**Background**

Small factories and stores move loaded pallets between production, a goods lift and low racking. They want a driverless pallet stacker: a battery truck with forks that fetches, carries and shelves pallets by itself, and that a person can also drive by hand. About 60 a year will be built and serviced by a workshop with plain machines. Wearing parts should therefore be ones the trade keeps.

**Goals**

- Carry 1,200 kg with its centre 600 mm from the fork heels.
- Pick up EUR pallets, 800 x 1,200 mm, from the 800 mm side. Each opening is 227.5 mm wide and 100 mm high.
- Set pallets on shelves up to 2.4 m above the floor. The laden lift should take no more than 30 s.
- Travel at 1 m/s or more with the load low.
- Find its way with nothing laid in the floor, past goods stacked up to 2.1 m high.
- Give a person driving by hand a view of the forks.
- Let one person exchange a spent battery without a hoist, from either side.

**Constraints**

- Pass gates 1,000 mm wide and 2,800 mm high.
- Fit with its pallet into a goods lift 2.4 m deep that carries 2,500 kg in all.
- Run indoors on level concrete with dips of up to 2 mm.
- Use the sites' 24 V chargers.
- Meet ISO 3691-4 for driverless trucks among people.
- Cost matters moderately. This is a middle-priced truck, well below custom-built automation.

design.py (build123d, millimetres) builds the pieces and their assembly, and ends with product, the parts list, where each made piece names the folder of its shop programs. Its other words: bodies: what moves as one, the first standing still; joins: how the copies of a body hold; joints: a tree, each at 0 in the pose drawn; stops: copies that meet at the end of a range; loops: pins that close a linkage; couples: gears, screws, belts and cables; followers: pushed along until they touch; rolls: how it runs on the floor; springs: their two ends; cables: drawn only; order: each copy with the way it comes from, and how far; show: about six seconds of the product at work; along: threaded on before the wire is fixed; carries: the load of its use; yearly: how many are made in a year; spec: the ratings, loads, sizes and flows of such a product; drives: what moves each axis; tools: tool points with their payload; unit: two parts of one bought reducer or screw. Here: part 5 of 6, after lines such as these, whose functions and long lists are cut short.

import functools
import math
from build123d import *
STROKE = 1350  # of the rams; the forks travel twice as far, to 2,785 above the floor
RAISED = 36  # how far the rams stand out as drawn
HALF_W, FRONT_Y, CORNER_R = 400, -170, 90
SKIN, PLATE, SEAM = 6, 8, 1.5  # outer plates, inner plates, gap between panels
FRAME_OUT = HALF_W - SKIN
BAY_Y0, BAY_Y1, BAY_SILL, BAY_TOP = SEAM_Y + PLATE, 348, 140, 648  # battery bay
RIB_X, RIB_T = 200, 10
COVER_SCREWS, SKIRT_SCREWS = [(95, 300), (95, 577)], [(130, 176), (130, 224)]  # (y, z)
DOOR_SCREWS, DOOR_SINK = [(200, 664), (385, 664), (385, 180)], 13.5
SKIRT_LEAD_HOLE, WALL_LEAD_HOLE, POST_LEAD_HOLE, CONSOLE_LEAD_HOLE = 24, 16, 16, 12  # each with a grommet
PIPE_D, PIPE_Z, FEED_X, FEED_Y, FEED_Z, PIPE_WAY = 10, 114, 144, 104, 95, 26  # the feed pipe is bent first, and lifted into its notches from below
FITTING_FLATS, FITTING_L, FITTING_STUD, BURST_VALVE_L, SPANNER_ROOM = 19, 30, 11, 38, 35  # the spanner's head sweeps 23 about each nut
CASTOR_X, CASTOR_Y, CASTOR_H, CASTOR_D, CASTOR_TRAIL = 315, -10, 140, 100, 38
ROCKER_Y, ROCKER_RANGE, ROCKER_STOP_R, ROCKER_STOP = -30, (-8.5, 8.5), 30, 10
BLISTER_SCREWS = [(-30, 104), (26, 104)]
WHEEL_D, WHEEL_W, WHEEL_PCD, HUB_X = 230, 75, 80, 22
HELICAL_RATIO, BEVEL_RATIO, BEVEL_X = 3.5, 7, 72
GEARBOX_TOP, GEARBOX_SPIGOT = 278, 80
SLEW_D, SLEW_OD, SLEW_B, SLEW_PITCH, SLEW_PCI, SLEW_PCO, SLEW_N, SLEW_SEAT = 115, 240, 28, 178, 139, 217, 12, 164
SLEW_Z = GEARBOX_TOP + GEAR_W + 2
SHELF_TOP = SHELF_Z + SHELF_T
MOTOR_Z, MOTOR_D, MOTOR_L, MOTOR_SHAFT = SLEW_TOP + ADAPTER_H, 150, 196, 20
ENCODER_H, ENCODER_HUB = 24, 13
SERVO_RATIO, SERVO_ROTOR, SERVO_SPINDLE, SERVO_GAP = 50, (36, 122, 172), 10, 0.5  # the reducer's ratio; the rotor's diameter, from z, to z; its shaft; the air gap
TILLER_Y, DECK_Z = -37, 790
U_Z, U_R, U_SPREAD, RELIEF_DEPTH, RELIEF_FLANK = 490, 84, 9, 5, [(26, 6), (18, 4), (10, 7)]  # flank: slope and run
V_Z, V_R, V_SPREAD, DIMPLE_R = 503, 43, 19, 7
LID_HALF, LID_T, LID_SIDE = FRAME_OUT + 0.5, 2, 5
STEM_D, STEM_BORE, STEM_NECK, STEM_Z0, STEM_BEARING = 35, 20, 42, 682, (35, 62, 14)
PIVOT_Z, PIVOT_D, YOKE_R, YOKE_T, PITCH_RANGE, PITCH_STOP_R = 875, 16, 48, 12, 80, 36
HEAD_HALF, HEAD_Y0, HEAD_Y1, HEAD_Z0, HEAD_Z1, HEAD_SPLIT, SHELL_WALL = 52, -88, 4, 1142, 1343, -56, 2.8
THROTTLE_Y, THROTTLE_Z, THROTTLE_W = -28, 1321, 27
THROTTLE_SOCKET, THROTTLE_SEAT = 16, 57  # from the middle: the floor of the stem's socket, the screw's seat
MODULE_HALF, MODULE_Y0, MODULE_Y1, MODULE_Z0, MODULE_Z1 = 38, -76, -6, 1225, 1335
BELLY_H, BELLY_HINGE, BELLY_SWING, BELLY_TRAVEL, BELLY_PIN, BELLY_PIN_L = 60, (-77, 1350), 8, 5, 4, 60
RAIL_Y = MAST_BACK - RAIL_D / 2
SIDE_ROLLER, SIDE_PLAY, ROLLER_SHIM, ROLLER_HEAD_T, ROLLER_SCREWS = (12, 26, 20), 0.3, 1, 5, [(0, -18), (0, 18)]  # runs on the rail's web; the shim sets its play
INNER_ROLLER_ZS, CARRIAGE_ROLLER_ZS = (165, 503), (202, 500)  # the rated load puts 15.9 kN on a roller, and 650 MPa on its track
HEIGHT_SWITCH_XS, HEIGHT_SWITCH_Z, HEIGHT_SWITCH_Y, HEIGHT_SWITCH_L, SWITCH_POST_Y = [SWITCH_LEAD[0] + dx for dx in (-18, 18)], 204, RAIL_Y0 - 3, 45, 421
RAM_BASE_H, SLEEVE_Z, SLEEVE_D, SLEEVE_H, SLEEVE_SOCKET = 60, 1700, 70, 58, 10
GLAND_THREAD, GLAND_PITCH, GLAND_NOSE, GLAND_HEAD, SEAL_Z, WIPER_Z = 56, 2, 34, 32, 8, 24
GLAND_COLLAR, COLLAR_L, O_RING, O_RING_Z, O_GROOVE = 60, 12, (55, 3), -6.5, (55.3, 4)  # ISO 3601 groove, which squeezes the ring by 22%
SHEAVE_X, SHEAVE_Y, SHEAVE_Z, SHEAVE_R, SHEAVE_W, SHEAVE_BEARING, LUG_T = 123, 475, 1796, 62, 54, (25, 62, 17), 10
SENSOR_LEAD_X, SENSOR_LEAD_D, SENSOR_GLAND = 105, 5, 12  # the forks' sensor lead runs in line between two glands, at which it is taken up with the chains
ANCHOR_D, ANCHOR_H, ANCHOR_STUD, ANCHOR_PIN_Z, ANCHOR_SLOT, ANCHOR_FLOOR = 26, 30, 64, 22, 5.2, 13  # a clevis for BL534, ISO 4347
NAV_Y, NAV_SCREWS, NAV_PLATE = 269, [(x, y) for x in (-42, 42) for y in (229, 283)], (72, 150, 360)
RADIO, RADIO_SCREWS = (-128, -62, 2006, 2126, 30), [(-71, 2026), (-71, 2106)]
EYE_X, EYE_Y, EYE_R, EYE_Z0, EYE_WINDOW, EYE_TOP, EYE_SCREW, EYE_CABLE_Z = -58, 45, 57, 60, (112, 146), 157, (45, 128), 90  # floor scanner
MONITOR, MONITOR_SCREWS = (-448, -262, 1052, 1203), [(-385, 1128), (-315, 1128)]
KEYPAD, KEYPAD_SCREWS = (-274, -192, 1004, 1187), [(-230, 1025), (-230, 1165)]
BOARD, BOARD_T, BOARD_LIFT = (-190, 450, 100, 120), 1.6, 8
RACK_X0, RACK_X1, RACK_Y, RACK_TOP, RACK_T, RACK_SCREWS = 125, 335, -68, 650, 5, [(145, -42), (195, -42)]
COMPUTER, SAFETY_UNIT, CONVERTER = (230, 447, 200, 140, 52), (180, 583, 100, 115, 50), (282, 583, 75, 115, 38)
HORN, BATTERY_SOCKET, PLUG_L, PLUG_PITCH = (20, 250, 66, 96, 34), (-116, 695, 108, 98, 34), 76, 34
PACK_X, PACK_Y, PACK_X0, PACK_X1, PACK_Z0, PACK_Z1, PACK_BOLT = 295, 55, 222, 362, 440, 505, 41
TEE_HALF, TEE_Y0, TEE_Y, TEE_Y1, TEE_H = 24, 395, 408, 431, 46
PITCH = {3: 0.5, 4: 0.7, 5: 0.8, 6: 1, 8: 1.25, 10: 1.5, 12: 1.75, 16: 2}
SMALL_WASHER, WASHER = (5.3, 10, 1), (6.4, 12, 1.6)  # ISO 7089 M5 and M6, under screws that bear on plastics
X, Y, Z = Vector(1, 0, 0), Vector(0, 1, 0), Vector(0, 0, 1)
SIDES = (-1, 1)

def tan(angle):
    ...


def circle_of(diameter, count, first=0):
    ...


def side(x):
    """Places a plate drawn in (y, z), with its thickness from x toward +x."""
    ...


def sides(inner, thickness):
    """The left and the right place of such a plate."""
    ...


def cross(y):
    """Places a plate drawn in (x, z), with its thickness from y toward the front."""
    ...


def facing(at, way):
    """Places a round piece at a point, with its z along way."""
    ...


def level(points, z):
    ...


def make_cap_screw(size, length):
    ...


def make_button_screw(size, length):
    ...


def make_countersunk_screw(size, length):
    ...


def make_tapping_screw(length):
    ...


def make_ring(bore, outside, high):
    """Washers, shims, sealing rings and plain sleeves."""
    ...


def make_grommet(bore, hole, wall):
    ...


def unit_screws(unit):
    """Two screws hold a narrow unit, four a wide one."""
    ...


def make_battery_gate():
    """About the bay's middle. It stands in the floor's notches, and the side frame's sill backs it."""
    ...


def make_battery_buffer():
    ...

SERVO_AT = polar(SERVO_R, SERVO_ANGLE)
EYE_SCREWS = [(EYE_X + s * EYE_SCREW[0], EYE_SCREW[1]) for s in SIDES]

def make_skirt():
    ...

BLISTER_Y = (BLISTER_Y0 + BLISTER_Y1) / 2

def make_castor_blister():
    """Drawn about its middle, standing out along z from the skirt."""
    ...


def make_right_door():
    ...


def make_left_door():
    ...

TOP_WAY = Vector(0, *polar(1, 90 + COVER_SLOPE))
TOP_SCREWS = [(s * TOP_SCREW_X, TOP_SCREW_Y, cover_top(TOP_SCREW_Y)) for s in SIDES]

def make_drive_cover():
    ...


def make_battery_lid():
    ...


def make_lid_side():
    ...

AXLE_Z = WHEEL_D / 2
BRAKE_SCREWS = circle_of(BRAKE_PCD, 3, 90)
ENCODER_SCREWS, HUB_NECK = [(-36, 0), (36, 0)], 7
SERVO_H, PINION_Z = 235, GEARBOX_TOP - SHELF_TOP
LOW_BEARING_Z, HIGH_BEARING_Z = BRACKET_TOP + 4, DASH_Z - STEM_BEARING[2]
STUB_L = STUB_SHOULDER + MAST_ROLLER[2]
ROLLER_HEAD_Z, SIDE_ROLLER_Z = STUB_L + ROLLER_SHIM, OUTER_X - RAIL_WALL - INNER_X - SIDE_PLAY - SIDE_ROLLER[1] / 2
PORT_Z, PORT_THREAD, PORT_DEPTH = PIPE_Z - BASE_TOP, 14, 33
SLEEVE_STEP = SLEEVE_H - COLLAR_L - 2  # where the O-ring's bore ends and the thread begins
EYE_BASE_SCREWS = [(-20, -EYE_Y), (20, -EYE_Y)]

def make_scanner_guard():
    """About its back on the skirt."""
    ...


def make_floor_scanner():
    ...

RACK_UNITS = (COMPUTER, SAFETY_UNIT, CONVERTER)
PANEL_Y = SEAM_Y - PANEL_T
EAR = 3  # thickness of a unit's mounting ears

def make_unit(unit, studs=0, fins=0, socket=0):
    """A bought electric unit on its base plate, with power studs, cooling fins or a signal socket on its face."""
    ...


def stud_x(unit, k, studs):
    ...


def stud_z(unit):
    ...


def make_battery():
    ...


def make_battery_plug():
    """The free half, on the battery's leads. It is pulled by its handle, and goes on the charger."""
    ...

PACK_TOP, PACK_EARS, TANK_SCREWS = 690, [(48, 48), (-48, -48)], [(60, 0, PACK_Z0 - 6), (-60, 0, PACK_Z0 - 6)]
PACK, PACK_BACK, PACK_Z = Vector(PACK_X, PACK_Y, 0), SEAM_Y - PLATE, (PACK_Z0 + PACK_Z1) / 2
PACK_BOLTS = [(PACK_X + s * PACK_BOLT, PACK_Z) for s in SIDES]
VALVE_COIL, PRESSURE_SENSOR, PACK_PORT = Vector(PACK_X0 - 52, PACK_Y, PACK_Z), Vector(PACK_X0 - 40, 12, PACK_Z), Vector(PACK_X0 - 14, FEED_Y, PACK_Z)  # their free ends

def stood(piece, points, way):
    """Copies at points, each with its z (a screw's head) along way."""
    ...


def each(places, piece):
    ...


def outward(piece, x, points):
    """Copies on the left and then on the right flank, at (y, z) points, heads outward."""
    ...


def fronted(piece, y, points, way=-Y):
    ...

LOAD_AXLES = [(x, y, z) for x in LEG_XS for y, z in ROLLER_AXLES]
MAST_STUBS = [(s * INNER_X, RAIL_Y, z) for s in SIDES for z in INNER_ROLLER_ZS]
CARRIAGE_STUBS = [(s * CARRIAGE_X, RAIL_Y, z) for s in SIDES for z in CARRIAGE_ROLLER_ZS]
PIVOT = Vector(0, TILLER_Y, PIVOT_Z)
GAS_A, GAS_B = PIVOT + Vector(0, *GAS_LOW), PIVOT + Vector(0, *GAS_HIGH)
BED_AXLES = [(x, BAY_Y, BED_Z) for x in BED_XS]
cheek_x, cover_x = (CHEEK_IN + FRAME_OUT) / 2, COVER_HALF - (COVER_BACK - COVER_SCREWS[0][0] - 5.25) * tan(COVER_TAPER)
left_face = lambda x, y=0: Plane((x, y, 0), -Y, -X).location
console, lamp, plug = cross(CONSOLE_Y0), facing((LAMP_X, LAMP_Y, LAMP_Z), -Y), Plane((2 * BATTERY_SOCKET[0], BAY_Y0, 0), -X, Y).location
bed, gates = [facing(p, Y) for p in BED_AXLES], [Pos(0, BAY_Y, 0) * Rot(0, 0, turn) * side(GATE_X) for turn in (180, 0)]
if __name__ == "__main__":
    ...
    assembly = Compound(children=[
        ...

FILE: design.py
        cross(RACK_Y) * make_unit(SAFETY_UNIT, socket=92),  # Safety controller-1
        cross(RACK_Y) * make_unit(CONVERTER, fins=5, socket=40),  # Converter-1
        *fronted(make_cap_screw(5, 8), RACK_Y - EAR, [p for unit in RACK_UNITS for p in unit_screws(unit)]),  # Computer screw
        left_face(-RIB_X - RIB_T, 2 * HORN[0]) * make_unit(HORN, fins=4),  # Horn-1
        *stood(make_cap_screw(5, 12), [(-RIB_X - RIB_T - EAR, y, z) for y, z in unit_screws(HORN)], -X),  # Horn screw
        plug * make_unit(BATTERY_SOCKET),  # Battery socket-1
        make_battery_plug(),  # Battery plug-1
        *fronted(make_cap_screw(5, 10), BAY_Y0 + EAR, unit_screws(BATTERY_SOCKET), Y),  # Plug screw
        make_battery(),  # Battery-1
        *each(gates, make_battery_gate()),  # Battery gate
        *each(gates, make_battery_buffer()),  # Battery buffer

        make_skirt(),  # Skirt-1
        facing((EYE_X, FRONT_Y, EYE_CABLE_Z), Y) * make_grommet(16, SKIRT_LEAD_HOLE, SKIN),  # Skirt grommet-1
        *outward(make_button_screw(6, 12), HALF_W, SKIRT_SCREWS),  # Skirt screw
        *each([left_face(-HALF_W, BLISTER_Y), Pos(0, BLISTER_Y, 0) * side(HALF_W)], make_castor_blister()),  # Castor blister
        *[facing((s * FRAME_OUT, y, z), -s * X) * make_tapping_screw(16) for s in SIDES for y, z in BLISTER_SCREWS],  # Blister screw
        Pos(EYE_X, FRONT_Y, 0) * make_scanner_guard(),  # Scanner guard-1
        Pos(EYE_X, FRONT_Y - EYE_Y, 0) * make_floor_scanner(),  # Floor scanner-1
        *stood(make_button_screw(4, 16), [(EYE_X + x, FRONT_Y + y, EYE_Z0) for x, y in EYE_BASE_SCREWS], -Z),  # Floor scanner screw
        *fronted(make_ring(*WASHER), FRONT_Y - 12, EYE_SCREWS),  # Scanner guard washer
        *fronted(make_cap_screw(6, 30), FRONT_Y - 12 - WASHER[2], EYE_SCREWS),  # Scanner guard screw
        left_face(-FRAME_OUT) * make_left_door(),  # Left door-1
        side(FRAME_OUT) * make_right_door(),  # Right door-1
        *outward(make_countersunk_screw(6, 14), HALF_W, DOOR_SCREWS),  # Door screw
        make_drive_cover(),  # Drive cover-1
        *outward(make_button_screw(6, 12), cover_x, COVER_SCREWS),  # Cover screw
        *stood(make_ring(*WASHER), TOP_SCREWS, TOP_WAY),  # Cover top washer
        *stood(make_button_screw(6, 12), [TOP_WAY * WASHER[2] + p for p in TOP_SCREWS], TOP_WAY),  # Cover top screw
        facing((0, FRONT_Y + RELIEF_DEPTH, V_Z), -Y) * make_ring(*WASHER),  # Nose washer-1
        facing((0, FRONT_Y + RELIEF_DEPTH - WASHER[2], V_Z), -Y) * make_button_screw(6, 12),  # Nose screw-1
        side(-LID_HALF) * make_battery_lid(),  # Battery lid-1
        *each(sides(LID_HALF, LID_SIDE), make_lid_side()),  # Lid side
    ])


# ---------------------------------------------------------------- Product

WHITE, BLUE, GREEN, BLACK, ZINC = "#dfe9e2 paint", "#1f2742 paint", "#2b3d3c paint", "#17191d paint", "zinc steel"
S235, S355, C45 = "mild steel S235", "structural steel S355", "steel C45"


def made(material, finish, names, **more):
    return {name: {"folder": name.lower().replace(" ", "_"), "material": material, "finish": finish, **more} for name in names.split(", ")}


def standard(designation, names, **more):
    return {name: {"bought": designation, **more} for name in names.split(", ")}


def bought(designation, material, parts, **more):
    """parts: {name: (finish, grams, threads ...)}"""
    return {name: {"bought": designation, "material": material, "finish": finish, "grams": grams, **more, **({"threads": sum(threads, [])} if threads else {})} for name, (finish, grams, *threads) in parts.items()}


def threads(size, points, way, depth, male=False, pitch=None):
    return [{"male": male, "d": size, "pitch": pitch or PITCH[size], "from": list(p), "to": list(Vector(*p) + way * depth)} for p in points]


def copies(text):
    """"Fork 2, Sheave-1" stands for Fork-1, Fork-2 and Sheave-1; "Leg bar 3:4" for Leg bar-3 and Leg bar-4; a bare name for its only copy."""
    names = []
    for item in text.split(", "):
        name, _, count = item.rpartition(" ")
        if count[0].isdigit():
            first, _, last = count.rpartition(":")
            names += [f"{name}-{k}" for k in range(int(first or 1), int(last) + 1)]
        else:
            names.append(item if item[-1].isdigit() else f"{item}-1")
    return names


def joined(kind, text):
    """"A > B, C; D > E": joins A to B and to C, and D to E."""
    return [[a, b, kind] for part in text.split("; ") for a in copies(part.split(" > ")[0]) for b in copies(part.split(" > ")[1])]


def put(text, way=None, travel=0, **more):
    return {"put": [text] if text[0] == "@" else copies(text), **({"from": list(way), "travel": travel} if way else {}), **more}


def group(name, steps, way=None, travel=0, **more):
    return [{"group": name, "steps": steps}, put(f"@{name}", way, travel, **more)]


def hinge(name, on, moves, at, axis, limits=None, **more):
    return {"name": name, "type": "hinge", "on": on, "moves": moves, "at": list(at), "axis": list(axis), **({"range": list(limits)} if limits else {}), **more}


def slide(name, on, moves, at, axis, limits, **more):
    return {**hinge(name, on, moves, at, axis, limits, **more), "type": "slide"}


ORIGIN = [(0, 0, 0)]
GEARBOX = "helical bevel wheel gearbox 24.5:1, oil bath, taper roller bearings"
BEARING_STEEL = "bearing steel"
pieces = {
    **made(S355, WHITE, "Foot bar, Leg bar, Shelf ledge, Drive shelf"),
    **made(S235, WHITE, "Side plate, Side frame, Cheek front, Cheek back, Cheek cap, Bulkhead, Rear wall, Battery floor, Drive rib, Castor plate, Skirt bar, Cover lug, Skirt, Left door, Right door, "
                        "Battery lid, Lid side, Dash plate, Console back, Console front"),
    **made(S235, "#ccd6e6 paint", "Console stay"),
    **made("ABS", "#dfe9e2 plastic", "Drive cover"),
    **made("PA12", WHITE, "Castor blister"),
    **made(S355, BLUE, "Outer rail, Inner rail, Mast base, Upper tie, Tie plate, Inner tie, Head plate, Rod pad, Sheave lug, Ram base, Ram barrel, Post plate"),
    **made(S355, BLUE, "Ram sleeve", threads=threads(GLAND_THREAD, [(0, 0, SLEEVE_STEP)], -Z, SLEEVE_STEP - SLEEVE_SOCKET, pitch=GLAND_PITCH)),
    **made("ductile iron", "blackened steel", "Ram gland", threads=threads(GLAND_THREAD, [(0, 0, -COLLAR_L - 4)], -Z, GLAND_NOSE - COLLAR_L - 4, True, GLAND_PITCH)),
    **made(S235, BLUE, "Head bar, Lower tie, Mast ear, Guard lug, Switch post, Console bracket, Post tube, Post gusset, Scanner plate, Lamp bracket"),
    **made(S355, GREEN, "Carriage plate, Carriage cheek, Chain bar, Fork, Heel bar, Fork nose"),
    **made(S235, GREEN, "Nose rim, Fork conduit, Backrest hoop"),
    **made(S235, BLACK, "Tiller shelf, Bracket back, Bracket web, Tiller stem, Tiller arm"),
    **made(S355, BLACK, "Tiller collar, Yoke cheek, Arm hub"),
    **made(S235, ZINC, "Encoder plate, Cover stay, Lead stay, Computer rack, Castor shim, Battery gate, Pump bracket, Roller spacer"),
    **made(C45, ZINC, "Load axle, Pivot pin, Sheave pin, Sheave, Motor adapter"),
    **made(C45, "blackened steel", "Ring gear"),
    **made("alloy steel 42CrMo4", "blackened steel", "Steering pinion"),
    **made("alloy steel 42CrMo4", "blackened steel", "Chain anchor", threads=threads(16, [(0, 0, -4)], -Z, ANCHOR_STUD - 4, True)),
    **made("hardened shaft steel", "chrome", "Ram rod"),
    **made("hardened shaft steel", "ground steel", "Upper spring pin, Lower spring pin"),
    **made("ductile iron", "cast iron", "Ram piston"),
    **made("aluminium 6061-T6", "aluminium", "Tiller housing, Control panel"),
    **made("acetal (POM)", "black plastic", "Long spacer, Short spacer"),
    **made("PA12", "#17191d plastic", "Arm cover, Front shell, Back shell, Throttle, Scanner guard, Lead post, Lead hanger, Lead cap"),
    **made("PA12", "#d81e28 paint", "Belly button"),
    **made("spring steel", "bright steel", "Belly spring"),
    **made("PC", "clear", "Mast guard"),
    **made("ABS", "#e4edf7 plastic", "Placard"),
    **made("FR4", "green", "Interface board"),
    **standard("ISO4762 M3x6", "Board screw"),
    **standard("ISO4762 M4x8", "Display screw, Encoder screw"),
    **standard("ISO4762 M4x10", "Sensor screw"),
    **standard("ISO4762 M5x8", "Computer screw"),
    **standard("ISO4762 M5x10", "Plug screw"),
    **standard("ISO4762 M5x12", "Controller screw, Horn screw, Height encoder screw, Splitter screw, Tank screw"),
    **standard("ISO4762 M5x20", "Head screw", finish="blackened steel"),
    **standard("ISO4762 M5x16", "Radio screw"),
    **standard("ISO4762 M5x25", "Lead hanger screw"),
    **standard("ISO4762 M5x45", "Lead post screw"),
    **standard("ISO4762 M5x50", "Throttle screw", finish="blackened steel"),
    **standard("ISO4762 M6x8", "Console bolt"),
    **standard("ISO4762 M6x16", "Pinion screw, Wire screw, Scanner screw, Panel screw, Rack screw, Stay screw, Pump motor screw"),
    **standard("ISO4762 M6x20", "Servo screw"),
    **standard("ISO4762 M6x30", "Scanner guard screw", finish="blackened steel"),
    **standard("ISO4762 M6x60", "Brake screw, Tee screw"),
    **standard("ISO4762 M8x16", "Bracket screw, Pump bracket screw"),
    **standard("ISO4762 M8x20", "Housing screw"),
    **standard("ISO4762 M8x30", "Slewing screw, Motor screw"),
    **standard("ISO4762 M8x100", "Turntable screw"),
    **standard("ISO4762 M10x20", "Castor screw"),
    **standard("ISO4762 M10x35", "Shelf screw"),
    **standard("ISO4762 M10x45", "Piston screw"),
    **standard("ISO4762 M10x80", "Rod screw"),
    **standard("ISO7380 M4x10", "Lamp screw, Console screw"),
    **standard("ISO7380 M4x16", "Floor scanner screw"),
    **standard("ISO7380 M5x16", "Dash screw"),
    **standard("ISO7380 M5x10", "Guard screw"),
    **standard("ISO7380 M6x12", "Lamp bracket screw, Skirt screw, Cover screw, Cover top screw, Nose screw"),
    **standard("ISO10642 M5x16", "Roller screw"),
    **standard("ISO10642 M6x14", "Door screw", finish=WHITE),
    **standard("ISO10642 M10x25", "Pump bolt"),
    **standard("ISO4017 M8x20", "Hoop bolt, Ear bolt"),
    **standard("ISO4017 M10x25", "Wheel bolt, Ram bolt"),
    **standard("ISO4017 M12x20", "Post bolt"),
    **standard("ISO4017 M16x50", "Mast bolt"),
    **standard("ISO4026 M3x4", "Hub screw"),
    **standard("ISO4026 M8x20", "Axle screw"),
    **standard("ISO7089 M5", "Guard washer"),
    **standard("ISO7089 M6", "Nose washer, Cover top washer"),
    **standard("ISO7089 M6", "Scanner guard washer", finish="blackened steel"),
    **standard("ISO4032 M4", "Console nut"),
    **standard("ISO4032 M5", "Head nut"),
    **standard("ISO4032 M16", "Anchor nut"),
    **standard("ISO4035 M16", "Anchor locknut"),
    **standard("TAPPING 4.2x16", "Arm screw, Grip screw, Blister screw"),
    **standard("TAPPING 4.2x22", "Shell screw"),
    **standard("ORING 55x3", "Gland seal"),
    **{name: entry for name, size, grams in (("Pitch stop", "10 x 22", 13), ("Swivel stop", "10 x 24", 15), ("Shelf dowel", "10 x 32", 19), ("Steering stop", "12 x 32", 28), ("Steering lug", "12 x 55", 48))
       for name, entry in bought(f"hardened dowel pin ISO 8734 {size}", "hardened steel", {name: ("ground steel", grams)}).items()},
    **bought("taper screw plug DIN 906 M8 x 1", "steel", {"Bleed plug": (ZINC, 2.5, threads(8, ORIGIN, -Z, 8, True, 1))}),
    **bought("end link of leaf chain BL534, ISO 4347", "hardened steel", {"Chain end": ("blackened steel", 32)}),
    **bought("anchor pin 6 x 31 for leaf chain BL534, headed, hardened", "hardened steel", {"Chain pin": ("blackened steel", 8)}),
    **bought("split pin ISO 1234 1.6 x 12", "steel", {"Split pin": (ZINC, 0.13)}, flexible=True),
    **bought("shaft circlip DIN 471 8 x 0.8", "spring steel", {"Spring pin circlip": ("blackened steel", 0.2)}, flexible=True),
    **bought("shaft circlip DIN 471 16 x 1", "spring steel", {"Pivot circlip": ("blackened steel", 0.7)}, flexible=True),
    **bought("shaft circlip DIN 471 25 x 1.2", "spring steel", {"Sheave circlip": ("blackened steel", 1.9)}, flexible=True),
    **bought("shaft circlip DIN 471 35 x 1.5", "spring steel", {"Stem circlip": ("blackened steel", 4)}, flexible=True),
    **bought("slotted spring pin ISO 13337 4 x 60", "spring steel", {"Belly pin": ("blackened steel", 2.2)}, flexible=True),
    **bought("support ring DIN 988 25 x 35 x 2", "steel", {"Sheave shim": ("bright steel", 7.4)}),
    **bought("shim ring DIN 988 20 x 28 x 1.2", "steel", {"Axle shim": ("bright steel", 2.8)}),
    **bought("shim ring DIN 988 16 x 22 x 1.5", "steel", {"Pivot shim": ("blackened steel", 2.1)}),
    **bought("large washer 6.4 x 24 x 2", "steel", {"Pinion washer": (ZINC, 6.6)}),
    **bought("hexagon standoff M3 x 8, male-female", "brass", {"Board standoff": ("brass", 1.5, threads(3, ORIGIN, -Z, 6, True), threads(3, [(0, 0, BOARD_LIFT)], -Z, 6))}),
    **bought("hexagon standoff M4 x 72, male-female", "steel", {"Console standoff": (ZINC, 23, threads(4, ORIGIN, -Z, 6, True), threads(4, [(0, 0, 72)], -Z, 10))}),
    **bought("rubber grommet 32, for a hole of 40 in 8 plate", "rubber", {"Grommet": ("black rubber", 8)}),
    **bought("rubber grommet 16, for a hole of 24 in 6 plate", "rubber", {"Skirt grommet": ("black rubber", 3)}),
    **bought("rubber grommet 8, for a hole of 16 in 4 sheet", "rubber", {"Wall grommet": ("black rubber", 1.8)}),
    **bought("rubber grommet 10, for a hole of 16 in 3 sheet", "rubber", {"Post grommet": ("black rubber", 1.5)}),
    **bought("rubber strain-relief grommet for a lead of 5, for a hole of 12 in 3 sheet", "rubber", {"Arm grommet": ("black rubber", 1)}),
    **bought("rubber grommet 6, for a hole of 12 in 2 sheet", "rubber", {"Console grommet": ("black rubber", 1)}),
    **bought("rubber blanking plug, for a hole of 24 in 2 sheet", "rubber", {"Console cap": ("black rubber", 6)}),
    **bought("self-adhesive rubber pad 150 x 20 x 4", "rubber EPDM", {"Battery buffer": ("black rubber", 14)}),
    **bought("cable gland M12 x 1.5", "brass", {"Lead gland": ("nickel", 18, threads(SENSOR_GLAND, ORIGIN, -Z, 8, True, 1.5))}),
    **bought("cable gland M16 x 1.5", "brass", {"Console gland": ("nickel", 25, threads(16, ORIGIN, -Z, 8, True, 1.5))}),
    **bought("gland lock nut M16 x 1.5", "brass", {"Gland nut": ("nickel", 8, threads(16, ORIGIN, Z, 5, pitch=1.5))}),
    **bought("flanged plain bush 16 x 18 x 9, flange 24, plastic", "acetal", {"Pivot bush": ("dark grey plastic", 0.9)}),
    **bought("ball bearing 6204-2RS, 20 x 47 x 14", BEARING_STEEL, {"Roller bearing outer": ("ground steel", 75), "Roller bearing inner": ("ground steel", 35)}),
    **bought("ball bearing 6007-2RS, 35 x 62 x 14", BEARING_STEEL, {"Stem bearing outer": ("ground steel", 100), "Stem bearing inner": ("ground steel", 55)}),
    **bought("ball bearing 6305-2RS, 25 x 62 x 17", BEARING_STEEL, {"Sheave bearing outer": ("ground steel", 165), "Sheave bearing inner": ("ground steel", 65)}),
    **bought("mast roller bearing 45 x 88.4 x 32, sealed, static 70 kN", BEARING_STEEL, {"Mast roller": ("ground steel", 730), "Mast roller inner": ("ground steel", 230)}),
    **bought("weld stub for a combined mast roller, seat 45", S355, {"Roller stub": ("bright steel", 445, threads(5, level(ROLLER_SCREWS, STUB_L), -Z, 13))}),
    **bought("side roller 26 x 20 on needles in its head, for a combined mast roller, static 18 kN", BEARING_STEEL, {"Roller head": ("ground steel", 115), "Side roller": ("ground steel", 65)}),
    **bought("adjusting shim 56 x 1 for a combined mast roller", "steel", {"Roller shim": ("bright steel", 13)}),
    **bought("crossed roller slewing bearing 115 x 240 x 28, sealed, static 135 kN", BEARING_STEEL, {"Slewing outer ring": ("ground steel", 3971), "Slewing inner ring": ("ground steel", 2829)}),
    **bought("polyurethane load roller 82 x 90 on a steel core, 900 kg", "steel and polyurethane", {"Load roller": ("#c9b23a plastic", 1300)}),
    **bought("steel conveyor roller 25 x 180 on ball bearings, spindle 8, 100 kg", "steel", {"Bed roller": (ZINC, 210), "Bed spindle": (ZINC, 90)}),
    **bought("spring-loaded swivel castor, 100 x 40 polyurethane, 300 kg, travel 20, 95 N/mm at the wheel, 1200 N at 10 from its stop", "steel and polyurethane", {
        "Castor top": (ZINC, 900), "Castor fork": (ZINC, 900), "Castor rocker": (ZINC, 650), "Castor spring": ("black paint", 120), "Castor wheel": ("#c9b23a plastic", 900)}),
    **bought("drive wheel 230 x 75, polyurethane on cast iron, 1000 kg", "cast iron and polyurethane", {"Drive wheel": ("dark grey paint", 4800), "Drive tyre": ("#c9b23a plastic", 1150)}),
    **bought(GEARBOX, "cast iron and steel", {
        "Gearbox housing": ("dark grey paint", 16000, threads(8, level(circle_of(SLEW_PCI, SLEW_N), GEARBOX_TOP), -Z, 12)), "Gearbox input": ("ground steel", 850), "Bevel shaft": ("ground steel", 1650),
        "Wheel shaft": ("ground steel", 3000, threads(10, level(circle_of(WHEEL_PCD, 5), HUB_X), Z, 14)), "Hub bearing": ("ground steel", 330), "Tail bearing": ("ground steel", 230)}),
    **bought("induction traction motor 24 V, 1.3 kW, 3000 rpm, 4.1 N m", "steel, copper and aluminium", {
        "Traction stator": ("aluminium", 10500, threads(6, level(BRAKE_SCREWS, MOTOR_L), -Z, 12)), "Traction rotor": ("bright steel", 4800)}),
    **bought("spring-applied brake 16 N m, 24 V, bore 20, 128 x 48.4", "steel", {"Brake body": (ZINC, 1718), "Brake plate": ("grey steel", 626), "Brake disc": ("black linings", 255)}),
    **bought("safety encoder 58, PL d, two channels, hollow shaft 10, 1024 lines", "aluminium", {"Motor encoder case": ("black plastic", 110), "Motor encoder hub": ("bright steel", 25, threads(3, [(0, 5, ENCODER_HUB + HUB_NECK / 2)], Y, 3))}),
    **bought("hollow-shaft angle sensor 70, bore 35, two channels", "aluminium", {"Swivel sensor case": ("blue plastic", 70), "Swivel sensor hub": ("bright steel", 90, threads(3, [(0, STEM_D / 2, 14 + HUB_NECK / 2)], Y, 4.5))}),
    **bought("servo motor 24 V, 300 W, with planetary reducer 50:1 and absolute encoder", "steel and aluminium", {
        "Steering servo": ("black paint", 3700), "Servo rotor": ("bright steel", 500), "Servo shaft": ("ground steel", 500, threads(6, [(0, 0, PINION_Z)], Z, 16))}),
    **bought("gas spring 6/15 with eyes of 8, stroke 50, length 172, 400 N", "steel", {"Gas spring tube": ("black paint", 50), "Gas spring rod": ("chrome", 25)}),
    **bought("tiller control module 24 V, CAN, with throttle, belly switch and three keys", "PA6-GF30", {
        "Tiller module": ("dark grey plastic", 260), "Throttle rotor": ("aluminium", 28, *[threads(5, [(0, 0, s * THROTTLE_SOCKET)], -s * Z, 12) for s in SIDES]), "Belly plunger": ("black plastic", 10)}),
    **bought("inductive proximity switch M8 x 30, 24 V", "brass", {"Centre switch": ("nickel", 12, threads(8, ORIGIN, -Z, 28, True, 1))}),
    **bought("inductive proximity switch M8 x 18, 24 V", "brass", {"Pitch switch": ("nickel", 8, threads(8, ORIGIN, -Z, 16, True, 1))}),
    **bought("inductive proximity switch M12 x 45, range 6, 24 V", "brass", {"Height switch": ("nickel", 25, threads(12, ORIGIN, -Z, HEIGHT_SWITCH_L - 2, True, 1))}),
    **bought("photoelectric sensor M12 x 45, 24 V", "brass", {"Tip sensor": ("nickel", 25, threads(12, ORIGIN, -Z, 43, True, 1))}),
    **bought("photoelectric sensor M18 x 50, 24 V", "brass", {"Pallet sensor": ("nickel", 55, threads(18, ORIGIN, -Z, 48, True, 1))}),
    **{name: entry for size, name, grams in ((8, "Switch nut", 3), (12, "Tip sensor nut", 5), (12, "Height switch nut", 5), (18, "Pallet sensor nut", 8))
       for name, entry in bought(f"sensor lock nut M{size} x 1", "brass", {name: ("nickel", grams, threads(size, ORIGIN, Z, 4, pitch=1))}).items()},
    **bought("emergency stop button 22, twist to release", "PA6", {"Stop button": ("black plastic", 35, threads(22, ORIGIN, -Z, 16, True, 1))}),
    **bought("key switch 22, off - manual - automatic", "zinc", {"Key switch": ("black plastic", 45, threads(22, ORIGIN, -Z, 16, True, 1))}),
    **bought("contact block 22, four contacts, each 24 V 6 A", "PA6", {"Contact block": ("grey plastic", 45, threads(22, ORIGIN, -Z, 16, pitch=1))}),
    **bought("hydraulic rod seal 40 x 50 for a groove of 8, polyurethane u-cup, 400 bar", "polyurethane rubber", {"Rod seal": ("blue rubber", 4.75)}),
    **bought("rod wiper 40 x 48 x 4/7", "rubber NBR", {"Rod wiper": ("black rubber", 2.7)}),
    **{name: entry for name in ("Pump fitting", "Feed fitting", "Branch fitting", "Ram fitting")
       for name, entry in bought("cutting-ring fitting M14 x 1.5, for pipe 10, 350 bar", "steel", {name: (ZINC, 70, threads(PORT_THREAD, ORIGIN, -Z, FITTING_STUD, True, 1.5))}).items()},
    # A ram passes 8 l/min as the forks sink at 0.2 m/s; its valve shuts at 18, which is 0.48 m/s.
    **bought("hose-burst valve M14 x 1.5, male and female, shuts at 18 l/min, 350 bar", "steel", {
        "Burst valve": (ZINC, 80, threads(PORT_THREAD, ORIGIN, -Z, FITTING_STUD, True, 1.5), threads(PORT_THREAD, [(0, 0, BURST_VALVE_L)], -Z, FITTING_STUD + 2, pitch=1.5))}),
    **bought("hydraulic tee block, three ports M14 x 1.5, 350 bar", "steel", {
        "Pipe tee": (ZINC, 545, *[threads(PORT_THREAD, [(s * TEE_HALF, TEE_Y, PIPE_Z)], -s * X, 13, pitch=1.5) for s in SIDES], threads(PORT_THREAD, [(0, TEE_Y0, FEED_Z)], Y, 12, pitch=1.5))}),
    **bought("hydraulic power pack 24 V, 2.2 kW, 8 l/min, relief valve set to 145 bar, pressure sensor, proportional lowering valve, 5 l tank", "steel and aluminium", {
        "Pump block": ("aluminium", 4500, threads(10, [(x, PACK_BACK, z) for x, z in PACK_BOLTS], -Y, 20), threads(PORT_THREAD, [PACK_PORT], X, 14, pitch=1.5),
                       threads(6, [PACK + p for p in level(PACK_EARS, PACK_Z1)], -Z, 14), *[threads(5, [PACK + p + X * 3 * s], X * s, 14) for p, s in zip(TANK_SCREWS, SIDES)]),
        "Pump motor": ("black paint", 9500), "Oil tank": ("#e8e2c8 plastic", 5000)}),
    **bought("lead-acid traction battery 24 V, 210 Ah, in its steel tray", "lead and steel", {"Battery": ("dark grey paint", 192000)}),
    **bought("battery connector 350 A, two halves, the free one with a handle", "PC", {"Battery socket": ("red plastic", 380), "Battery plug": ("red plastic", 420)}),
    **bought("traction controller 24 V, 200 A, CAN", "aluminium", {"Traction controller": ("black plastic", 1700)}),
    **bought("steering servo controller 24 V, 50 A, CAN, with its 60 A fuse", "aluminium", {"Steering controller": ("black plastic", 600)}),
    **bought("main contactor 24 V, 350 A, with a mirror contact", "copper and PBT", {"Contactor": ("grey plastic", 950)}),
    **bought("fuse holder with a main fuse of 300 A and a control fuse of 15 A", "copper and PBT", {"Main fuse": ("black plastic", 220)}),
    **bought("fanless vehicle computer 24 V, 25 W, CAN and Ethernet", "aluminium", {"Vehicle computer": ("aluminium", 1800)}),
    **bought("safety controller 24 V, PL d, two channels, two relays, speed monitor and CAN", "PC", {"Safety controller": ("yellow plastic", 400)}),
    **bought("isolated converter 24 V to 24 V, input 18 to 36, 150 W", "aluminium", {"Converter": ("aluminium", 450)}),
    **bought("horn 24 V, 1.5 A", "steel", {"Horn": ("black paint", 250)}),
    **bought("sensor splitter box, three ports, 24 V", "PA6", {"Sensor splitter": ("yellow plastic", 90)}),
    **bought("draw-wire encoder 3 m, CAN", "aluminium", {"Height encoder": ("aluminium", 650)}),
    **bought("navigation laser scanner 360 degrees, 24 V, 36 W, with its two M12 plugs", "aluminium", {
        "Navigation scanner": ("#2f8fe6 paint", 2000, threads(6, [(x, y - NAV_Y, 0) for x, y in NAV_SCREWS], Z, 12)), "Scanner hood": ("#25213a plastic", 400),
        "Scanner data plug": ("nickel", 25), "Scanner supply plug": ("black plastic", 20)}),
    **bought("safety laser scanner, IEC 61496 type 3, PL d, two OSSD outputs, 24 V, 6 W", "aluminium and PC", {"Floor scanner": ("#141c30 plastic", 600, threads(4, [(x, 0, EYE_Z0 + 8) for x, _ in EYE_BASE_SCREWS], Z, 10))}),
    **bought("radio modem 24 V, with its serial plug", "ABS", {"Radio": ("#2c3566 plastic", 220, threads(5, level(RADIO_SCREWS, 0), Z, 10)), "Radio plug": ("#b9c8cc plastic", 25)}),
    **bought("flashing lamp 24 V, 5 W, amber", "PC", {"Lamp base": ("black plastic", 40), "Lamp lens": ("#e2531c plastic", 90)}),
    **bought("colour monitor 8 inch, 24 V, with its supply plug", "ABS", {"Monitor": ("#1d2030 plastic", 600, threads(4, level(MONITOR_SCREWS, 0), Z, 10)), "Screen": ("#7cc8f8 plastic", 80), "Monitor plug": ("black plastic", 4)}),
    **bought("in-line connector M8, moulded on the keypad's lead", "PA6", {"Lead coupler": ("#b9c4c4 plastic", 8)}),
    **bought("keypad with three-digit readout, 24 V", "ABS", {"Keypad": ("#17191d plastic", 160, threads(4, level(KEYPAD_SCREWS, 0), Z, 6.5)), "Readout": ("#e8303a plastic", 8)}),
}

bodies = {
    "chassis": copies("Foot bar"),
    "drive unit": copies("Gearbox housing, Hub bearing, Tail bearing, Ring gear, Slewing inner ring, Motor adapter, Turntable screw 12, Steering lug, Traction stator, Motor screw 4, Brake body, Brake plate, "
                         "Encoder plate, Brake screw 3, Motor encoder case, Encoder screw 2, Lead post, Lead cap-1, Lead post screw 2"),
    "drive wheel": copies("Wheel shaft, Drive wheel, Drive tyre, Wheel bolt 5"),
    "bevel shaft": copies("Bevel shaft"),
    "traction rotor": copies("Gearbox input, Traction rotor, Brake disc, Motor encoder hub, Hub screw-1"),
    "servo rotor": copies("Servo rotor"),
    "steering pinion": copies("Servo shaft, Steering pinion, Pinion washer, Pinion screw"),
    "inner mast": copies("Inner rail 2, Inner tie, Head plate, Rod pad 2, Head bar, Sheave lug 4, Roller stub 4, Mast roller inner 4, Roller shim 4, Roller head 4, Roller screw 8, Sheave bearing inner 4, "
                         "Sheave shim 4, Sheave pin 2, Sheave circlip 2, Ram rod 2, Ram piston 2, Piston screw 2, Rod screw 2"),
    "carriage": copies("Carriage plate, Carriage cheek 2, Chain bar, Fork 2, Heel bar 4, Fork conduit 2, Fork nose 2, Nose rim 2, Tip sensor 2, Tip sensor nut 2, Pallet sensor, Pallet sensor nut, "
                       "Sensor splitter, Splitter screw 2, Lead gland-2, Wire screw, Backrest hoop, Hoop bolt 4, Roller stub 5:8, Mast roller inner 5:8, "
                       "Roller shim 5:8, Roller head 5:8, Roller screw 9:16, Chain anchor 3:4, Chain end 3:4, Chain pin 3:4, Split pin 3:4, Anchor nut 3:4, Anchor locknut 3:4"),
    "yoke": copies("Tiller stem, Tiller collar, Swivel stop, Stem bearing inner 2, Stem circlip, Swivel sensor hub, Hub screw-2, Yoke cheek 2, Pitch stop 2, Pitch switch 2, Switch nut 2:3, Pivot pin, Pivot shim, Pivot circlip, "
                   "Lower spring pin, Spring pin circlip 2, Long spacer 2"),
    "tiller": copies("Tiller arm, Arm hub 2, Pivot bush 2, Upper spring pin, Spring pin circlip 3:4, Short spacer 2, Arm cover, Arm grommet, Arm screw 6, Front shell, Back shell, Shell screw 2, Grip screw 2, Head screw 2, Head nut 2, "
                     "Tiller module, Belly spring, Belly pin"),
    "gas tube": copies("Gas spring tube"),
    "gas rod": copies("Gas spring rod"),
    "throttle": copies("Throttle rotor, Throttle 2, Throttle screw 2"),
    "belly button": copies("Belly button"),
    "belly plunger": copies("Belly plunger"),
    **{f"load roller {k}": copies(f"Load roller-{k}, Roller bearing outer {2 * k - 1}:{2 * k}") for k in range(1, 5)},
    **{f"bed roller {k}": copies(f"Bed roller-{k}") for k in range(1, 7)},
    **{f"castor {k}": copies(f"Castor fork-{k}, Castor spring {2 * k - 1}:{2 * k}") for k in (1, 2)},
    **{f"castor rocker {k}": copies(f"Castor rocker-{k}") for k in (1, 2)},
    **{f"castor wheel {k}": copies(f"Castor wheel-{k}") for k in (1, 2)},
    **{f"sheave {k}": copies(f"Sheave-{k}, Sheave bearing outer {2 * k - 1}:{2 * k}") for k in (1, 2)},
    **{f"mast roller {k}": copies(f"Mast roller-{k}") for k in range(1, 9)},
    **{f"side roller {k}": copies(f"Side roller-{k}") for k in range(1, 9)},
}

LIFT_RANGE = (-RAISED, STROKE - RAISED)

joints = [
    hinge("steering", "chassis", "drive unit", (0, 0, SLEW_Z + SLEW_B / 2), Z, (-90, 90)),
    hinge("traction", "drive unit", "drive wheel", (0, 0, AXLE_Z), X),
    hinge("bevel shaft", "drive unit", "bevel shaft", (BEVEL_X, 0, 220), Z),
    hinge("traction rotor", "drive unit", "traction rotor", (0, 0, MOTOR_Z), Z),
    hinge("steering pinion", "chassis", "steering pinion", (*SERVO_AT, SHELF_TOP), Z),
    hinge("servo rotor", "chassis", "servo rotor", (*SERVO_AT, SHELF_TOP + SERVO_ROTOR[1]), Z),
    slide("lift", "chassis", "inner mast", (0, RAIL_Y, INNER_ROLLER_ZS[1]), Z, LIFT_RANGE),
    slide("carriage", "inner mast", "carriage", (0, RAIL_Y, CARRIAGE_ROLLER_ZS[1]), Z, LIFT_RANGE),
    hinge("tiller swivel", "chassis", "yoke", (0, TILLER_Y, HIGH_BEARING_Z), Z, (-90, 90), holds_by="hand"),
    hinge("tiller pitch", "yoke", "tiller", PIVOT, X, (0, PITCH_RANGE), holds_by="hand"),
    hinge("gas tube", "tiller", "gas tube", GAS_B, X),
    slide("gas rod", "gas tube", "gas rod", GAS_A, (GAS_B - GAS_A).normalized(), (0, 44)),
    hinge("throttle", "tiller", "throttle", (0, THROTTLE_Y, THROTTLE_Z), X, (-20, 20), holds_by="hand"),  # the module's own spring centres it
    hinge("belly button", "tiller", "belly button", (0, *BELLY_HINGE), X, (-BELLY_SWING, 0)),
    slide("belly plunger", "tiller", "belly plunger", (0, HEAD_SPLIT, MODULE_Z1), Z, (-BELLY_TRAVEL, 0)),
    *[hinge(f"load roller {k}", "chassis", f"load roller {k}", at, X) for k, at in enumerate(LOAD_AXLES, 1)],
    *[hinge(f"castor {k}", "chassis", f"castor {k}", (s * CASTOR_X, CASTOR_Y, CASTOR_H - 18), Z) for k, s in enumerate(SIDES, 1)],
    *[hinge(f"castor rocker {k}", f"castor {k}", f"castor rocker {k}", (s * CASTOR_X, CASTOR_Y + ROCKER_Y, CASTOR_D / 2), X, ROCKER_RANGE) for k, s in enumerate(SIDES, 1)],
    *[hinge(f"castor wheel {k}", f"castor rocker {k}", f"castor wheel {k}", (s * CASTOR_X, CASTOR_Y + CASTOR_TRAIL, CASTOR_D / 2), X) for k, s in enumerate(SIDES, 1)],
    *[hinge(f"bed roller {k}", "chassis", f"bed roller {k}", at, Y) for k, at in enumerate(BED_AXLES, 1)],
    *[hinge(f"sheave {k}", "inner mast", f"sheave {k}", (s * SHEAVE_X, SHEAVE_Y, SHEAVE_Z), X) for k, s in enumerate(SIDES, 1)],
    *[hinge(f"mast roller {k}", "inner mast" if k < 5 else "carriage", f"mast roller {k}", (x + math.copysign(STUB_L / 2, x), y, z), X) for k, (x, y, z) in enumerate(MAST_STUBS + CARRIAGE_STUBS, 1)],
    *[hinge(f"side roller {k}", "inner mast" if k < 5 else "carriage", f"side roller {k}", (x + math.copysign(SIDE_ROLLER_Z, x), y, z), Y) for k, (x, y, z) in enumerate(MAST_STUBS + CARRIAGE_STUBS, 1)],
]

# Welds are MAG fillets, but for the bevel welds behind the roller stubs and the full butt welds at the rams' bases; each ram is then proved at 220 bar.
# The screws of drive shelf, drive unit, wheels, tiller, rams and mast are set with medium threadlocker.
joins = [
    *joined("weld", "Foot bar > Leg bar 4, Side plate 2, Cheek front 2, Cheek back 2; Bulkhead > Side frame 2, Battery floor, Drive rib 2, Shelf ledge 2, Castor plate 2, Cover lug 2; "
                    "Rear wall > Side frame 2, Battery floor; Drive rib 2 > Skirt bar; Drive rib-1 > Shelf ledge-1; Drive rib-2 > Shelf ledge-2"),
    *[j for k in (1, 2) for j in joined("weld", f"Side plate-{k} > Side frame-{k}, Cheek front-{k}, Cheek back-{k}, Cheek cap-{k}; Side frame-{k} > Cheek front-{k}; Castor plate-{k} > Drive rib-{k}, Side frame-{k}; "
                                                f"Outer rail-{k} > Mast base, Lower tie, Upper tie, Tie plate, Guard lug {2 * k - 1}:{2 * k}; Mast ear-{k} > Lower tie; Ram barrel-{k} > Ram base-{k}, Ram sleeve-{k}; "
                                                f"Inner rail-{k} > Inner tie, Head plate, Roller stub {2 * k - 1}:{2 * k}; Carriage cheek-{k} > Carriage plate, Chain bar, Roller stub {2 * k + 3}:{2 * k + 4}; "
                                                f"Fork-{k} > Carriage plate, Heel bar {2 * k - 1}:{2 * k}, Fork conduit-{k}, Fork nose-{k}; Fork nose-{k} > Nose rim-{k}")],
    *joined("weld", "Upper tie > Tie plate; Outer rail-1 > Console bracket; Mast base > Switch post; Head plate > Head bar, Rod pad 2, Sheave lug 4; Head bar > Rod pad 2; "
                    "Carriage plate > Chain bar, Heel bar 4; Post plate > Post tube, Post gusset, Scanner plate; Scanner plate > Post gusset; "
                    "Tiller shelf > Bracket back, Bracket web 2; Bracket back > Bracket web 2; Tiller collar > Tiller stem, Yoke cheek 2; Tiller arm > Arm hub 2; Console back > Console stay; Battery lid > Lid side 2"),
    *joined("press", "Drive shelf > Steering stop 2; Motor adapter > Steering lug; Tiller housing > Stem bearing outer 2; Tiller collar > Swivel stop; "
                     "Arm hub-1 > Pivot bush-1; Arm hub-2 > Pivot bush-2; Front shell > Belly pin; Shelf ledge-1 > Shelf dowel-1; Shelf ledge-2 > Shelf dowel-2"),
    *[[f"Yoke cheek-{k}", f"Pitch stop-{k}", "press"] for k in (1, 2)],
    *[[f"Load roller-{(k + 1) // 2}", f"Roller bearing outer-{k}", "press"] for k in range(1, 9)],
    *[[f"Sheave-{(k + 1) // 2}", f"Sheave bearing outer-{k}", "press"] for k in range(1, 5)],
    *joined("glue", "Mast guard > Placard; Battery gate-1 > Battery buffer-1; Battery gate-2 > Battery buffer-2"),
    *joined("rests", "Bed spindle 6, Battery gate 2 > Battery floor; Lid side-1 > Left door; Lid side-2 > Right door"),
]


def both(step):
    """The steps for the left side, then those for the right; step takes the copy's number and the way outward."""
    return [s for k, way in ((1, -X), (2, X)) for s in step(k, way)]


def roller_on(k, way):
    return [put(f"Mast roller inner-{k}, Mast roller-{k}", way, 40), put(f"Roller shim-{k}", way, 12), put(f"Roller head-{k}, Side roller-{k}", way, 30), put(f"Roller screw {2 * k - 1}:{2 * k}", way, 20)]


def anchor_on(k):
    return [*group(f"anchor {k}", [put(f"Chain anchor-{k}"), put(f"Anchor locknut-{k}", -Z, 70)], Z, 60), put(f"Anchor nut-{k}", -Z, 30)]


def bearing_pair(kind, k, way, *between):
    first, second = [put(f"{kind} bearing outer-{n}, {kind} bearing inner-{n}", s * way, 25) for n, s in ((2 * k - 1, -1), (2 * k, 1))]
    return [first, *between, second]


order = [
    put("Foot bar"), put("Leg bar 4", Z, 60),
    *group("body", [
        put("Bulkhead"), put("Battery floor", Y, 50), put("Drive rib 2", -Y, 50), put("Castor plate 2", -Y, 320), put("Skirt bar", -Y, 30), put("Shelf ledge 2", Z, 450), put("Cover lug 2", -Y, 20), put("Rear wall", Y, 30),
        *both(lambda k, way: [put(f"Side frame-{k}", way, 30), put(f"Side plate-{k}", way, 30), put(f"Cheek front-{k}", Z, 750), put(f"Cheek back-{k}", Y, 30), put(f"Cheek cap-{k}", Z, 30)])], Z, 100),
    put("Shelf dowel 2", Z, 40), put("Drive shelf", Z, 450), put("Shelf screw 6", Z, 40),
    put("Steering stop 2", Z, 40), put("Centre switch", Z, 40), put("Switch nut-1", -Z, 330), put("Grommet 2, Wall grommet 2", Y, 20),
    *[put(f"Bed spindle-{k}, Bed roller-{k}", Z, 60) for k in range(1, 7)],
    *[step for k in range(1, 5) for step in (
        *group(f"load roller {k}", [put(f"Load roller-{k}"), *bearing_pair("Roller", k, X, put(f"Roller spacer-{k}", X, 90))], Z, 100),
        *[put(f"Axle shim-{4 * k - n}", Z, 80) for n in range(4)], put(f"Load axle-{k}", -X if k < 3 else X, 150))],
    put("Axle screw 8", Z, 30),
    *both(lambda k, way: group(f"castor {k}", [put(f"Castor top-{k}, Castor fork-{k}, Castor rocker-{k}, Castor spring {2 * k - 1}:{2 * k}, Castor wheel-{k}"), put(f"Castor shim-{2 * k - 1}", Z, 10), put(f"Castor shim-{2 * k}", Z, 10)], -Y, 200)),
    put("Castor screw 8", -Z, 30),

    put("Slewing outer ring, Slewing inner ring", -Z, 300), put("Slewing screw 12", -Z, 50),
    *group("wheel drive", [
        put("Gearbox housing, Gearbox input, Bevel shaft, Wheel shaft, Hub bearing, Tail bearing"), put("Drive wheel, Drive tyre", -X, 160), put("Wheel bolt 5", -X, 60), put("Ring gear", Z, 100)], -Z, 330),
    *group("adapter", [put("Motor adapter"), put("Steering lug", Y, 25)], Z, 60), put("Turntable screw 12", Z, 110),
    put("Traction stator, Traction rotor", Z, 60), put("Motor screw 4", Z, 30), put("Brake body, Brake plate, Brake disc", Z, 80), put("Encoder plate", Z, 30), put("Brake screw 3", Z, 70),
    put("Motor encoder case, Motor encoder hub", Z, 35), put("Hub screw-1", Y, 30), put("Encoder screw 2", Z, 15), put("Lead post", Z, 15), put("Lead cap-1", Z, 15), put("Lead post screw 2", Z, 50),
    put("Steering servo, Servo rotor, Servo shaft", Z, 90), put("Servo screw 4", Z, 25), put("Steering pinion", -Z, 40), put("Pinion washer", -Z, 15), put("Pinion screw", -Z, 25),

    *group("outer mast", [
        put("Mast base"), put("Switch post", Z, 20), put("Outer rail 2", Z, 30), put("Lower tie", -Y, 30), put("Mast ear 2", -Y, 100), put("Upper tie", -Y, 100), put("Tie plate", Z, 70), put("Guard lug 4", -Y, 30), put("Console bracket", -X, 30),
        *both(lambda k, way: group(f"ram {k}", [
            put(f"Ram barrel-{k}"), put(f"Ram base-{k}", -Z, 20), put(f"Ram sleeve-{k}", Z, 20), put(f"Bleed plug-{k}", -way, 15),
            *group(f"rod {k}", [put(f"Ram rod-{k}"), put(f"Ram piston-{k}", -Z, 20), put(f"Piston screw-{k}", -Z, 60)], Z, 1320),
            *group(f"gland {k}", [put(f"Ram gland-{k}"), put(f"Gland seal-{k}", -Z, 40), put(f"Rod seal-{k}", Z, 30), put(f"Rod wiper-{k}", Z, 15)], Z, 200)], Z, 1720)),
        put("Ram bolt 2", -Z, 30), put("Pipe tee", Z, 20), put("Tee screw 2", Z, 70), *both(lambda k, way: [put(f"Burst valve-{k}", -way, 20), put(f"Ram fitting-{k}", -way, 20), put(f"Branch fitting-{k}", way, 20)]),
        *both(lambda k, way: [*group(f"height switch {k}", [put(f"Height switch-{k}"), put(f"Height switch nut-{2 * k - 1}", Y, 20)], Y, 50), put(f"Height switch nut-{2 * k}", -Y, 40)]),
        put("Lead gland-1", Z, 15), *anchor_on(1), *anchor_on(2)], Z, 800),
    put("Mast bolt 4", Z, 60), put("Ear bolt 4", -Y, 30), put("Feed fitting", -Y, 50), put("Height encoder", Z, 20), put("Height encoder screw 2", Z, 20),
    *group("inner mast", [
        put("Head plate"), put("Head bar", -Y, 130), put("Rod pad 2", -Z, 50), put("Sheave lug 4", -Z, 20), put("Inner rail 2", -Z, 20), put("Inner tie", -Y, 30),
        *both(lambda k, way: [put(f"Roller stub {2 * k - 1}:{2 * k}", way, 20)]), *[step for k in range(1, 5) for step in roller_on(k, -X if k < 3 else X)],
        *both(lambda k, way: [*group(f"sheave {k}", [put(f"Sheave-{k}"), *bearing_pair("Sheave", k, way)], -Z, 130), put(f"Sheave shim {2 * k - 1}:{2 * k}", -Z, 90), put(f"Sheave pin-{k}", -way, 92),
                              put(f"Sheave circlip-{k}", way, 12)]),
        *group("carriage", [
            put("Carriage plate"), put("Carriage cheek 2", -Y, 20), put("Chain bar", -Y, 160), put("Fork 2", Y, 50), put("Fork conduit 2", Y, 1000), put("Heel bar 4", -Z, 50), put("Fork nose 2", Y, 20), put("Nose rim 2", -Z, 20),
            *both(lambda k, way: [put(f"Roller stub {2 * k + 3}:{2 * k + 4}", way, 20)]), *[step for k in range(5, 9) for step in roller_on(k, -X if k < 7 else X)],
            put("Lead gland-2", Z, 15), *anchor_on(3), *anchor_on(4), put("Wire screw", -Z, 20),
            put("Tip sensor 2", Y, 50), put("Tip sensor nut 2", path=[[0, -50, 0], [0, 0, -60]]), put("Pallet sensor", Y, 55), put("Pallet sensor nut", -Y, 150), put("Sensor splitter", -Y, 150), put("Splitter screw 2", -Y, 150), put("Backrest hoop", Z, 440), *both(lambda k, way: [put(f"Hoop bolt {2 * k - 1}:{2 * k}", way, 25)])], -Z, 540)], Z, 1760),
    put("Rod screw 2", Z, 50), put("Chain end 4", Z, 18), put("Chain pin 2", path=[[-32, 0, 0], [0, 0, 20], [0, -150, 0]]), put("Chain pin 3:4", path=[[-32, 0, 0], [0, 0, 320], [0, 200, 0]]), put("Split pin 4", in_place="opened"),

    *group("pump", [put("Pump block"), put("Pump motor", Z, 20), put("Pump motor screw 2", Z, 200), put("Oil tank", -Z, 270), put("Tank screw-1", X, 40), put("Tank screw-2", -X, 40), put("Pump fitting", -X, 20),
                    put("Pump bracket", Y, 10), put("Pump bolt 2", Y, 30)], path=[[0, -50, 0], [0, 0, 650]]), put("Pump bracket screw 4", -Y, 20),
    *group("panel", [put("Control panel"), put("Traction controller, Steering controller, Contactor, Main fuse, Board standoff 4", -Y, 20), put("Controller screw 12", -Y, 20), put("Interface board", -Y, 15),
                     put("Board screw 4", -Y, 15)], path=[[0, -50, 0], [0, 0, 430]]), put("Panel screw 4", -Y, 120),
    put("Cover stay, Lead stay", Z, 30), put("Stay screw 4", Z, 20), put("Lead hanger", -X, 15), put("Lead cap-2", -X, 15), put("Lead hanger screw 2", -X, 30),
    put("Computer rack", Z, 30), put("Rack screw 2", Z, 25), put("Vehicle computer, Safety controller, Converter", -Y, 20), put("Computer screw 10", -Y, 15),
    put("Horn", -X, 20), put("Horn screw 2", -X, 20), put("Battery socket, Battery plug", Y, 20), put("Plug screw 4", path=[[0, 60, 0], [0, 0, 160]]),

    *group("tiller column", [
        put("Tiller shelf"), put("Bracket back", -Z, 20), put("Bracket web 2", -Y, 20),
        *group("tiller housing", [put("Tiller housing"), *bearing_pair("Stem", 1, Z)], Z, 20), put("Housing screw 4", Z, 25), put("Dash plate", Z, 20), put("Dash screw 3", Z, 15),
        put("Stop button, Key switch", Z, 25), put("Contact block 2", path=[[0, 0, -17], [0, 60, 0]]),
        *group("yoke", [put("Tiller collar"), put("Tiller stem", -Z, 35), put("Yoke cheek 2", Z, 20), put("Swivel stop", -Z, 20)], Z, 140), put("Stem circlip", -Z, 40),
        put("Swivel sensor case, Swivel sensor hub", -Z, 30), put("Hub screw-2", -Y, 60), put("Sensor screw 2", -Z, 15)], Z, 200), put("Bracket screw 4", -Y, 20),
    *group("tiller arm", [put("Tiller arm"), put("Arm hub 2", -Z, 20), *both(lambda k, way: [put(f"Pivot bush-{k}", way, 12)]), put("Gas spring tube, Gas spring rod", Y, 70), put("Short spacer 2", Y, 40), put("Upper spring pin", X, 105),
                          *both(lambda k, way: [put(f"Spring pin circlip-{k + 2}", way, 8)])], Z, 110),
    put("Pivot pin", -X, 130), put("Pivot shim", X, 10), put("Pivot circlip", X, 10), put("Long spacer 2", -Y, 50), put("Lower spring pin", X, 130),
    *both(lambda k, way: [put(f"Spring pin circlip-{k}", way, 8), put(f"Pitch stop-{k}, Pitch switch-{k}", way, 25), put(f"Switch nut-{k + 1}", way, 15)]),
    *group("arm cover", [put("Arm cover"), put("Arm grommet", -Z, 10)], Y, 70), put("Arm screw 6", -Y, 20), put("Front shell", -Y, 30), put("Head screw 2", -Y, 30), put("Head nut 2", Y, 70),
    *group("head", [put("Back shell"), put("Tiller module, Throttle rotor, Belly plunger", -Y, 70)], Y, 90), put("Shell screw 2", -Y, 45), put("Grip screw 2", Y, 30),
    *both(lambda k, way: [put(f"Throttle-{k}", way, 40), put(f"Throttle screw-{k}", way, 80)]), put("Belly spring", Z, 45), put("Belly button", Z, 40), put("Belly pin", X, 90),

    put("Mast guard", -Y, 20), put("Guard washer 4", -Y, 5), put("Guard screw 4", -Y, 15), put("Placard", -Y, 10),
    *group("post", [put("Post plate"), put("Post tube", Y, 20), put("Post gusset", -Y, 20), put("Scanner plate", Z, 20), put("Post grommet 2", -X, 12), put("Post grommet-3", X, 12),
                    put("Navigation scanner, Scanner hood, Scanner data plug, Scanner supply plug", Z, 20), put("Scanner screw 4", -Z, 25),
                    put("Radio, Radio plug", -Y, 20), put("Radio screw 2", Y, 20)], Z, 80), put("Post bolt 2", -Y, 25),
    put("Lamp bracket", -X, 100), put("Lamp bracket screw 2", -X, 20), put("Lamp base, Lamp lens", -Y, 20), put("Lamp screw 2", -Y, 15),
    *group("console", [put("Console back"), put("Console stay", Y, 10), put("Console standoff 3", -Y, 10), put("Console nut 3", Y, 10), put("Console gland", -Z, 15), put("Gland nut", Z, 15), put("Console grommet 2", -Z, 10),
                       put("Console cap", Z, 10)], -Y, 30), put("Console bolt 2", -Y, 15),
    *group("console front", [put("Console front"), put("Keypad, Readout", -Y, 20), put("Monitor, Screen, Monitor plug", -Y, 20), put("Display screw 4", Y, 15)], -Y, 90), put("Console screw 3", -Y, 15), put("Lead coupler", -Y, 20),

    put("Battery", X, 800), *both(lambda k, way: group(f"gate {k}", [put(f"Battery gate-{k}"), put(f"Battery buffer-{k}", -way, 10)], path=[[0, 0, 30], list(way * 40)])),
    put("Left door", -X, 20), put("Right door", X, 20), *both(lambda k, way: [put(f"Door screw {3 * k - 2}:{3 * k}", way, 20)]),
    *group("skirt", [put("Skirt"), put("Skirt grommet", -Y, 15), *both(lambda k, way: [put(f"Castor blister-{k}", way, 20), put(f"Blister screw {2 * k - 1}:{2 * k}", -way, 20)])], -Y, 330),
    *both(lambda k, way: [put(f"Skirt screw {2 * k - 1}:{2 * k}", way, 20)]),
    *group("floor scanner", [put("Scanner guard"), put("Floor scanner", Y, 80), put("Floor scanner screw 2", -Z, 20)], -Y, 20), put("Scanner guard washer 2", -Y, 90), put("Scanner guard screw 2", -Y, 90),
    put("Drive cover", -Y, 330), *both(lambda k, way: [put(f"Cover screw {2 * k - 1}:{2 * k}", way, 20)]), put("Cover top washer 2", TOP_WAY, 10), put("Cover top screw 2", TOP_WAY, 20), put("Nose washer", -Y, 10), put("Nose screw", -Y, 20),
    *group("lid", [put("Battery lid"), *both(lambda k, way: [put(f"Lid side-{k}", way, 20)])], path=[[0, 0, 112], [0, -80, 0], [0, 0, 35], [900, 0, 0]]),
]

# Supply, 24 V from the 210 Ah battery through its 350 A connector, a 300 A fuse and 50 mm2 leads; the negative is wired throughout, and not bonded to the chassis:
# - power rail, behind the 350 A contactor: traction controller (200 A peak), pump motor (130 A, 145 at the relief valve, 25 mm2), steering controller (50 A peak, 6 mm2, its own 60 A fuse)
# - logic rail, 6 A, through the 15 A control fuse, the key switch and the converter: computer, safety controller, both scanners, radio, console, sensors
# - coil rail, 6 A, through the same fuse and switch: the interface board (7 A fuse, a 33 V suppressor, its own 5 V, 0.5 A from up to 72 V), and both controllers' key inputs, which wake and precharge them
# Driving, steering and lifting together take 225 A. While the pump runs, the traction controller is held to 90 A, so the most is 297 A.
# Drivers and inputs, each with its cable below:
# - traction motor: three phases of 16 mm2 from the traction controller, which also reads the motor's encoder
# - steering servo and its encoder: one hybrid cable from the steering controller
# - pump motor: plus through its solenoid's contact and a link, minus straight to its own terminal
# - contactor, brake, pump solenoid, lowering valve, lamp and horn: the board's six outputs
# - tiller module, both channels of the swivel sensor, and centre switch: the board's inputs
# - safety controller, inputs: stop button (by its contact block), the key's manual and automatic contacts, both pitch switches, floor scanner, the contactor's mirror contact,
#   both height switches, the pallet and fork-tip sensors, the motor's safety encoder and the wheel's angle. By speed and angle it picks the scanner's field,
#   and mutes it in manual, where automatic travel is locked out
# - safety controller, speed monitor: 1.3 m/s only while both height switches say that the forks are low; else, and in all automatic travel forks first, 0.3 m/s (ISO 3691-4).
#   Cornering then takes 0.004 g of the 0.024 that tip the truck with its raised pallet 100 off centre. Overspeed opens the relays, and so does a tip sensor, forks first
# - safety controller, outputs: an enable to each controller, and two relays in series that feed the board's contactor, brake, pump and valve outputs; if either opens, the drives lose power and the brake falls
# - navigation scanner, radio, monitor, keypad, height encoder and pressure sensor: the computer, which refuses a load over the rating
# - CAN links computer, safety controller, board, tiller module and both controllers

def lead(diameter, finish, *legs):
    """legs: a body, then the corners of the way that it carries. Each corner is rounded; a fourth number is its own radius."""
    corners = [(body, Vector(*tuple(p)[:3])) for body, *points in legs for p in points]
    radii = [(*p, SHEAVE_R if body == "inner mast" else 3.4 * diameter)[3] for body, *points in legs for p in points]
    ways = [(b - a).normalized() for (_, a), (_, b) in zip(corners, corners[1:])]
    through = [(*corners[0], ways[0])]
    for (body, p), radius, a, b in zip(corners[1:], radii[1:], ways, ways[1:]):
        half = a.get_angle(b) / 2
        run, bulge = radius * tan(half), radius / math.cos(math.radians(half)) - radius
        through += [(body, p - a * run, a), (body, p + (b - a).normalized() * bulge, (a + b).normalized()), (body, p + b * run, b)] if half > 0.5 else [(body, p, b)]
    through.append((*corners[-1], ways[-1]))
    through = [t for t, before in zip(through, [None, *through]) if not before or (t[1] - before[1]).length > 0.5]
    return {"d": diameter, "finish": finish, "through": [[body, [round(v, 1) for v in p], [round(v, 3) for v in way]] for body, p, way in through]}


def fixed(diameter, finish, *points):
    return lead(diameter, finish, ("chassis", *points))


def lug(unit, k, studs, out=6):
    """A ring lug on one of a panel unit's studs."""
    return Vector(stud_x(unit, k, studs), PANEL_Y - unit[4] - out, stud_z(unit))


def socket(unit, dx=0, out=25):
    """The corner in front of a unit's socket, and the socket."""
    p = Vector(unit[0] + dx, (RACK_Y if unit in RACK_UNITS else PANEL_Y) - unit[4], unit[1] - unit[3] / 2 + 28)
    return p - Y * out, p


def safety(k, out=22):
    """The safety controller's k-th socket."""
    return socket(SAFETY_UNIT, 5.6 * k - 42, out)
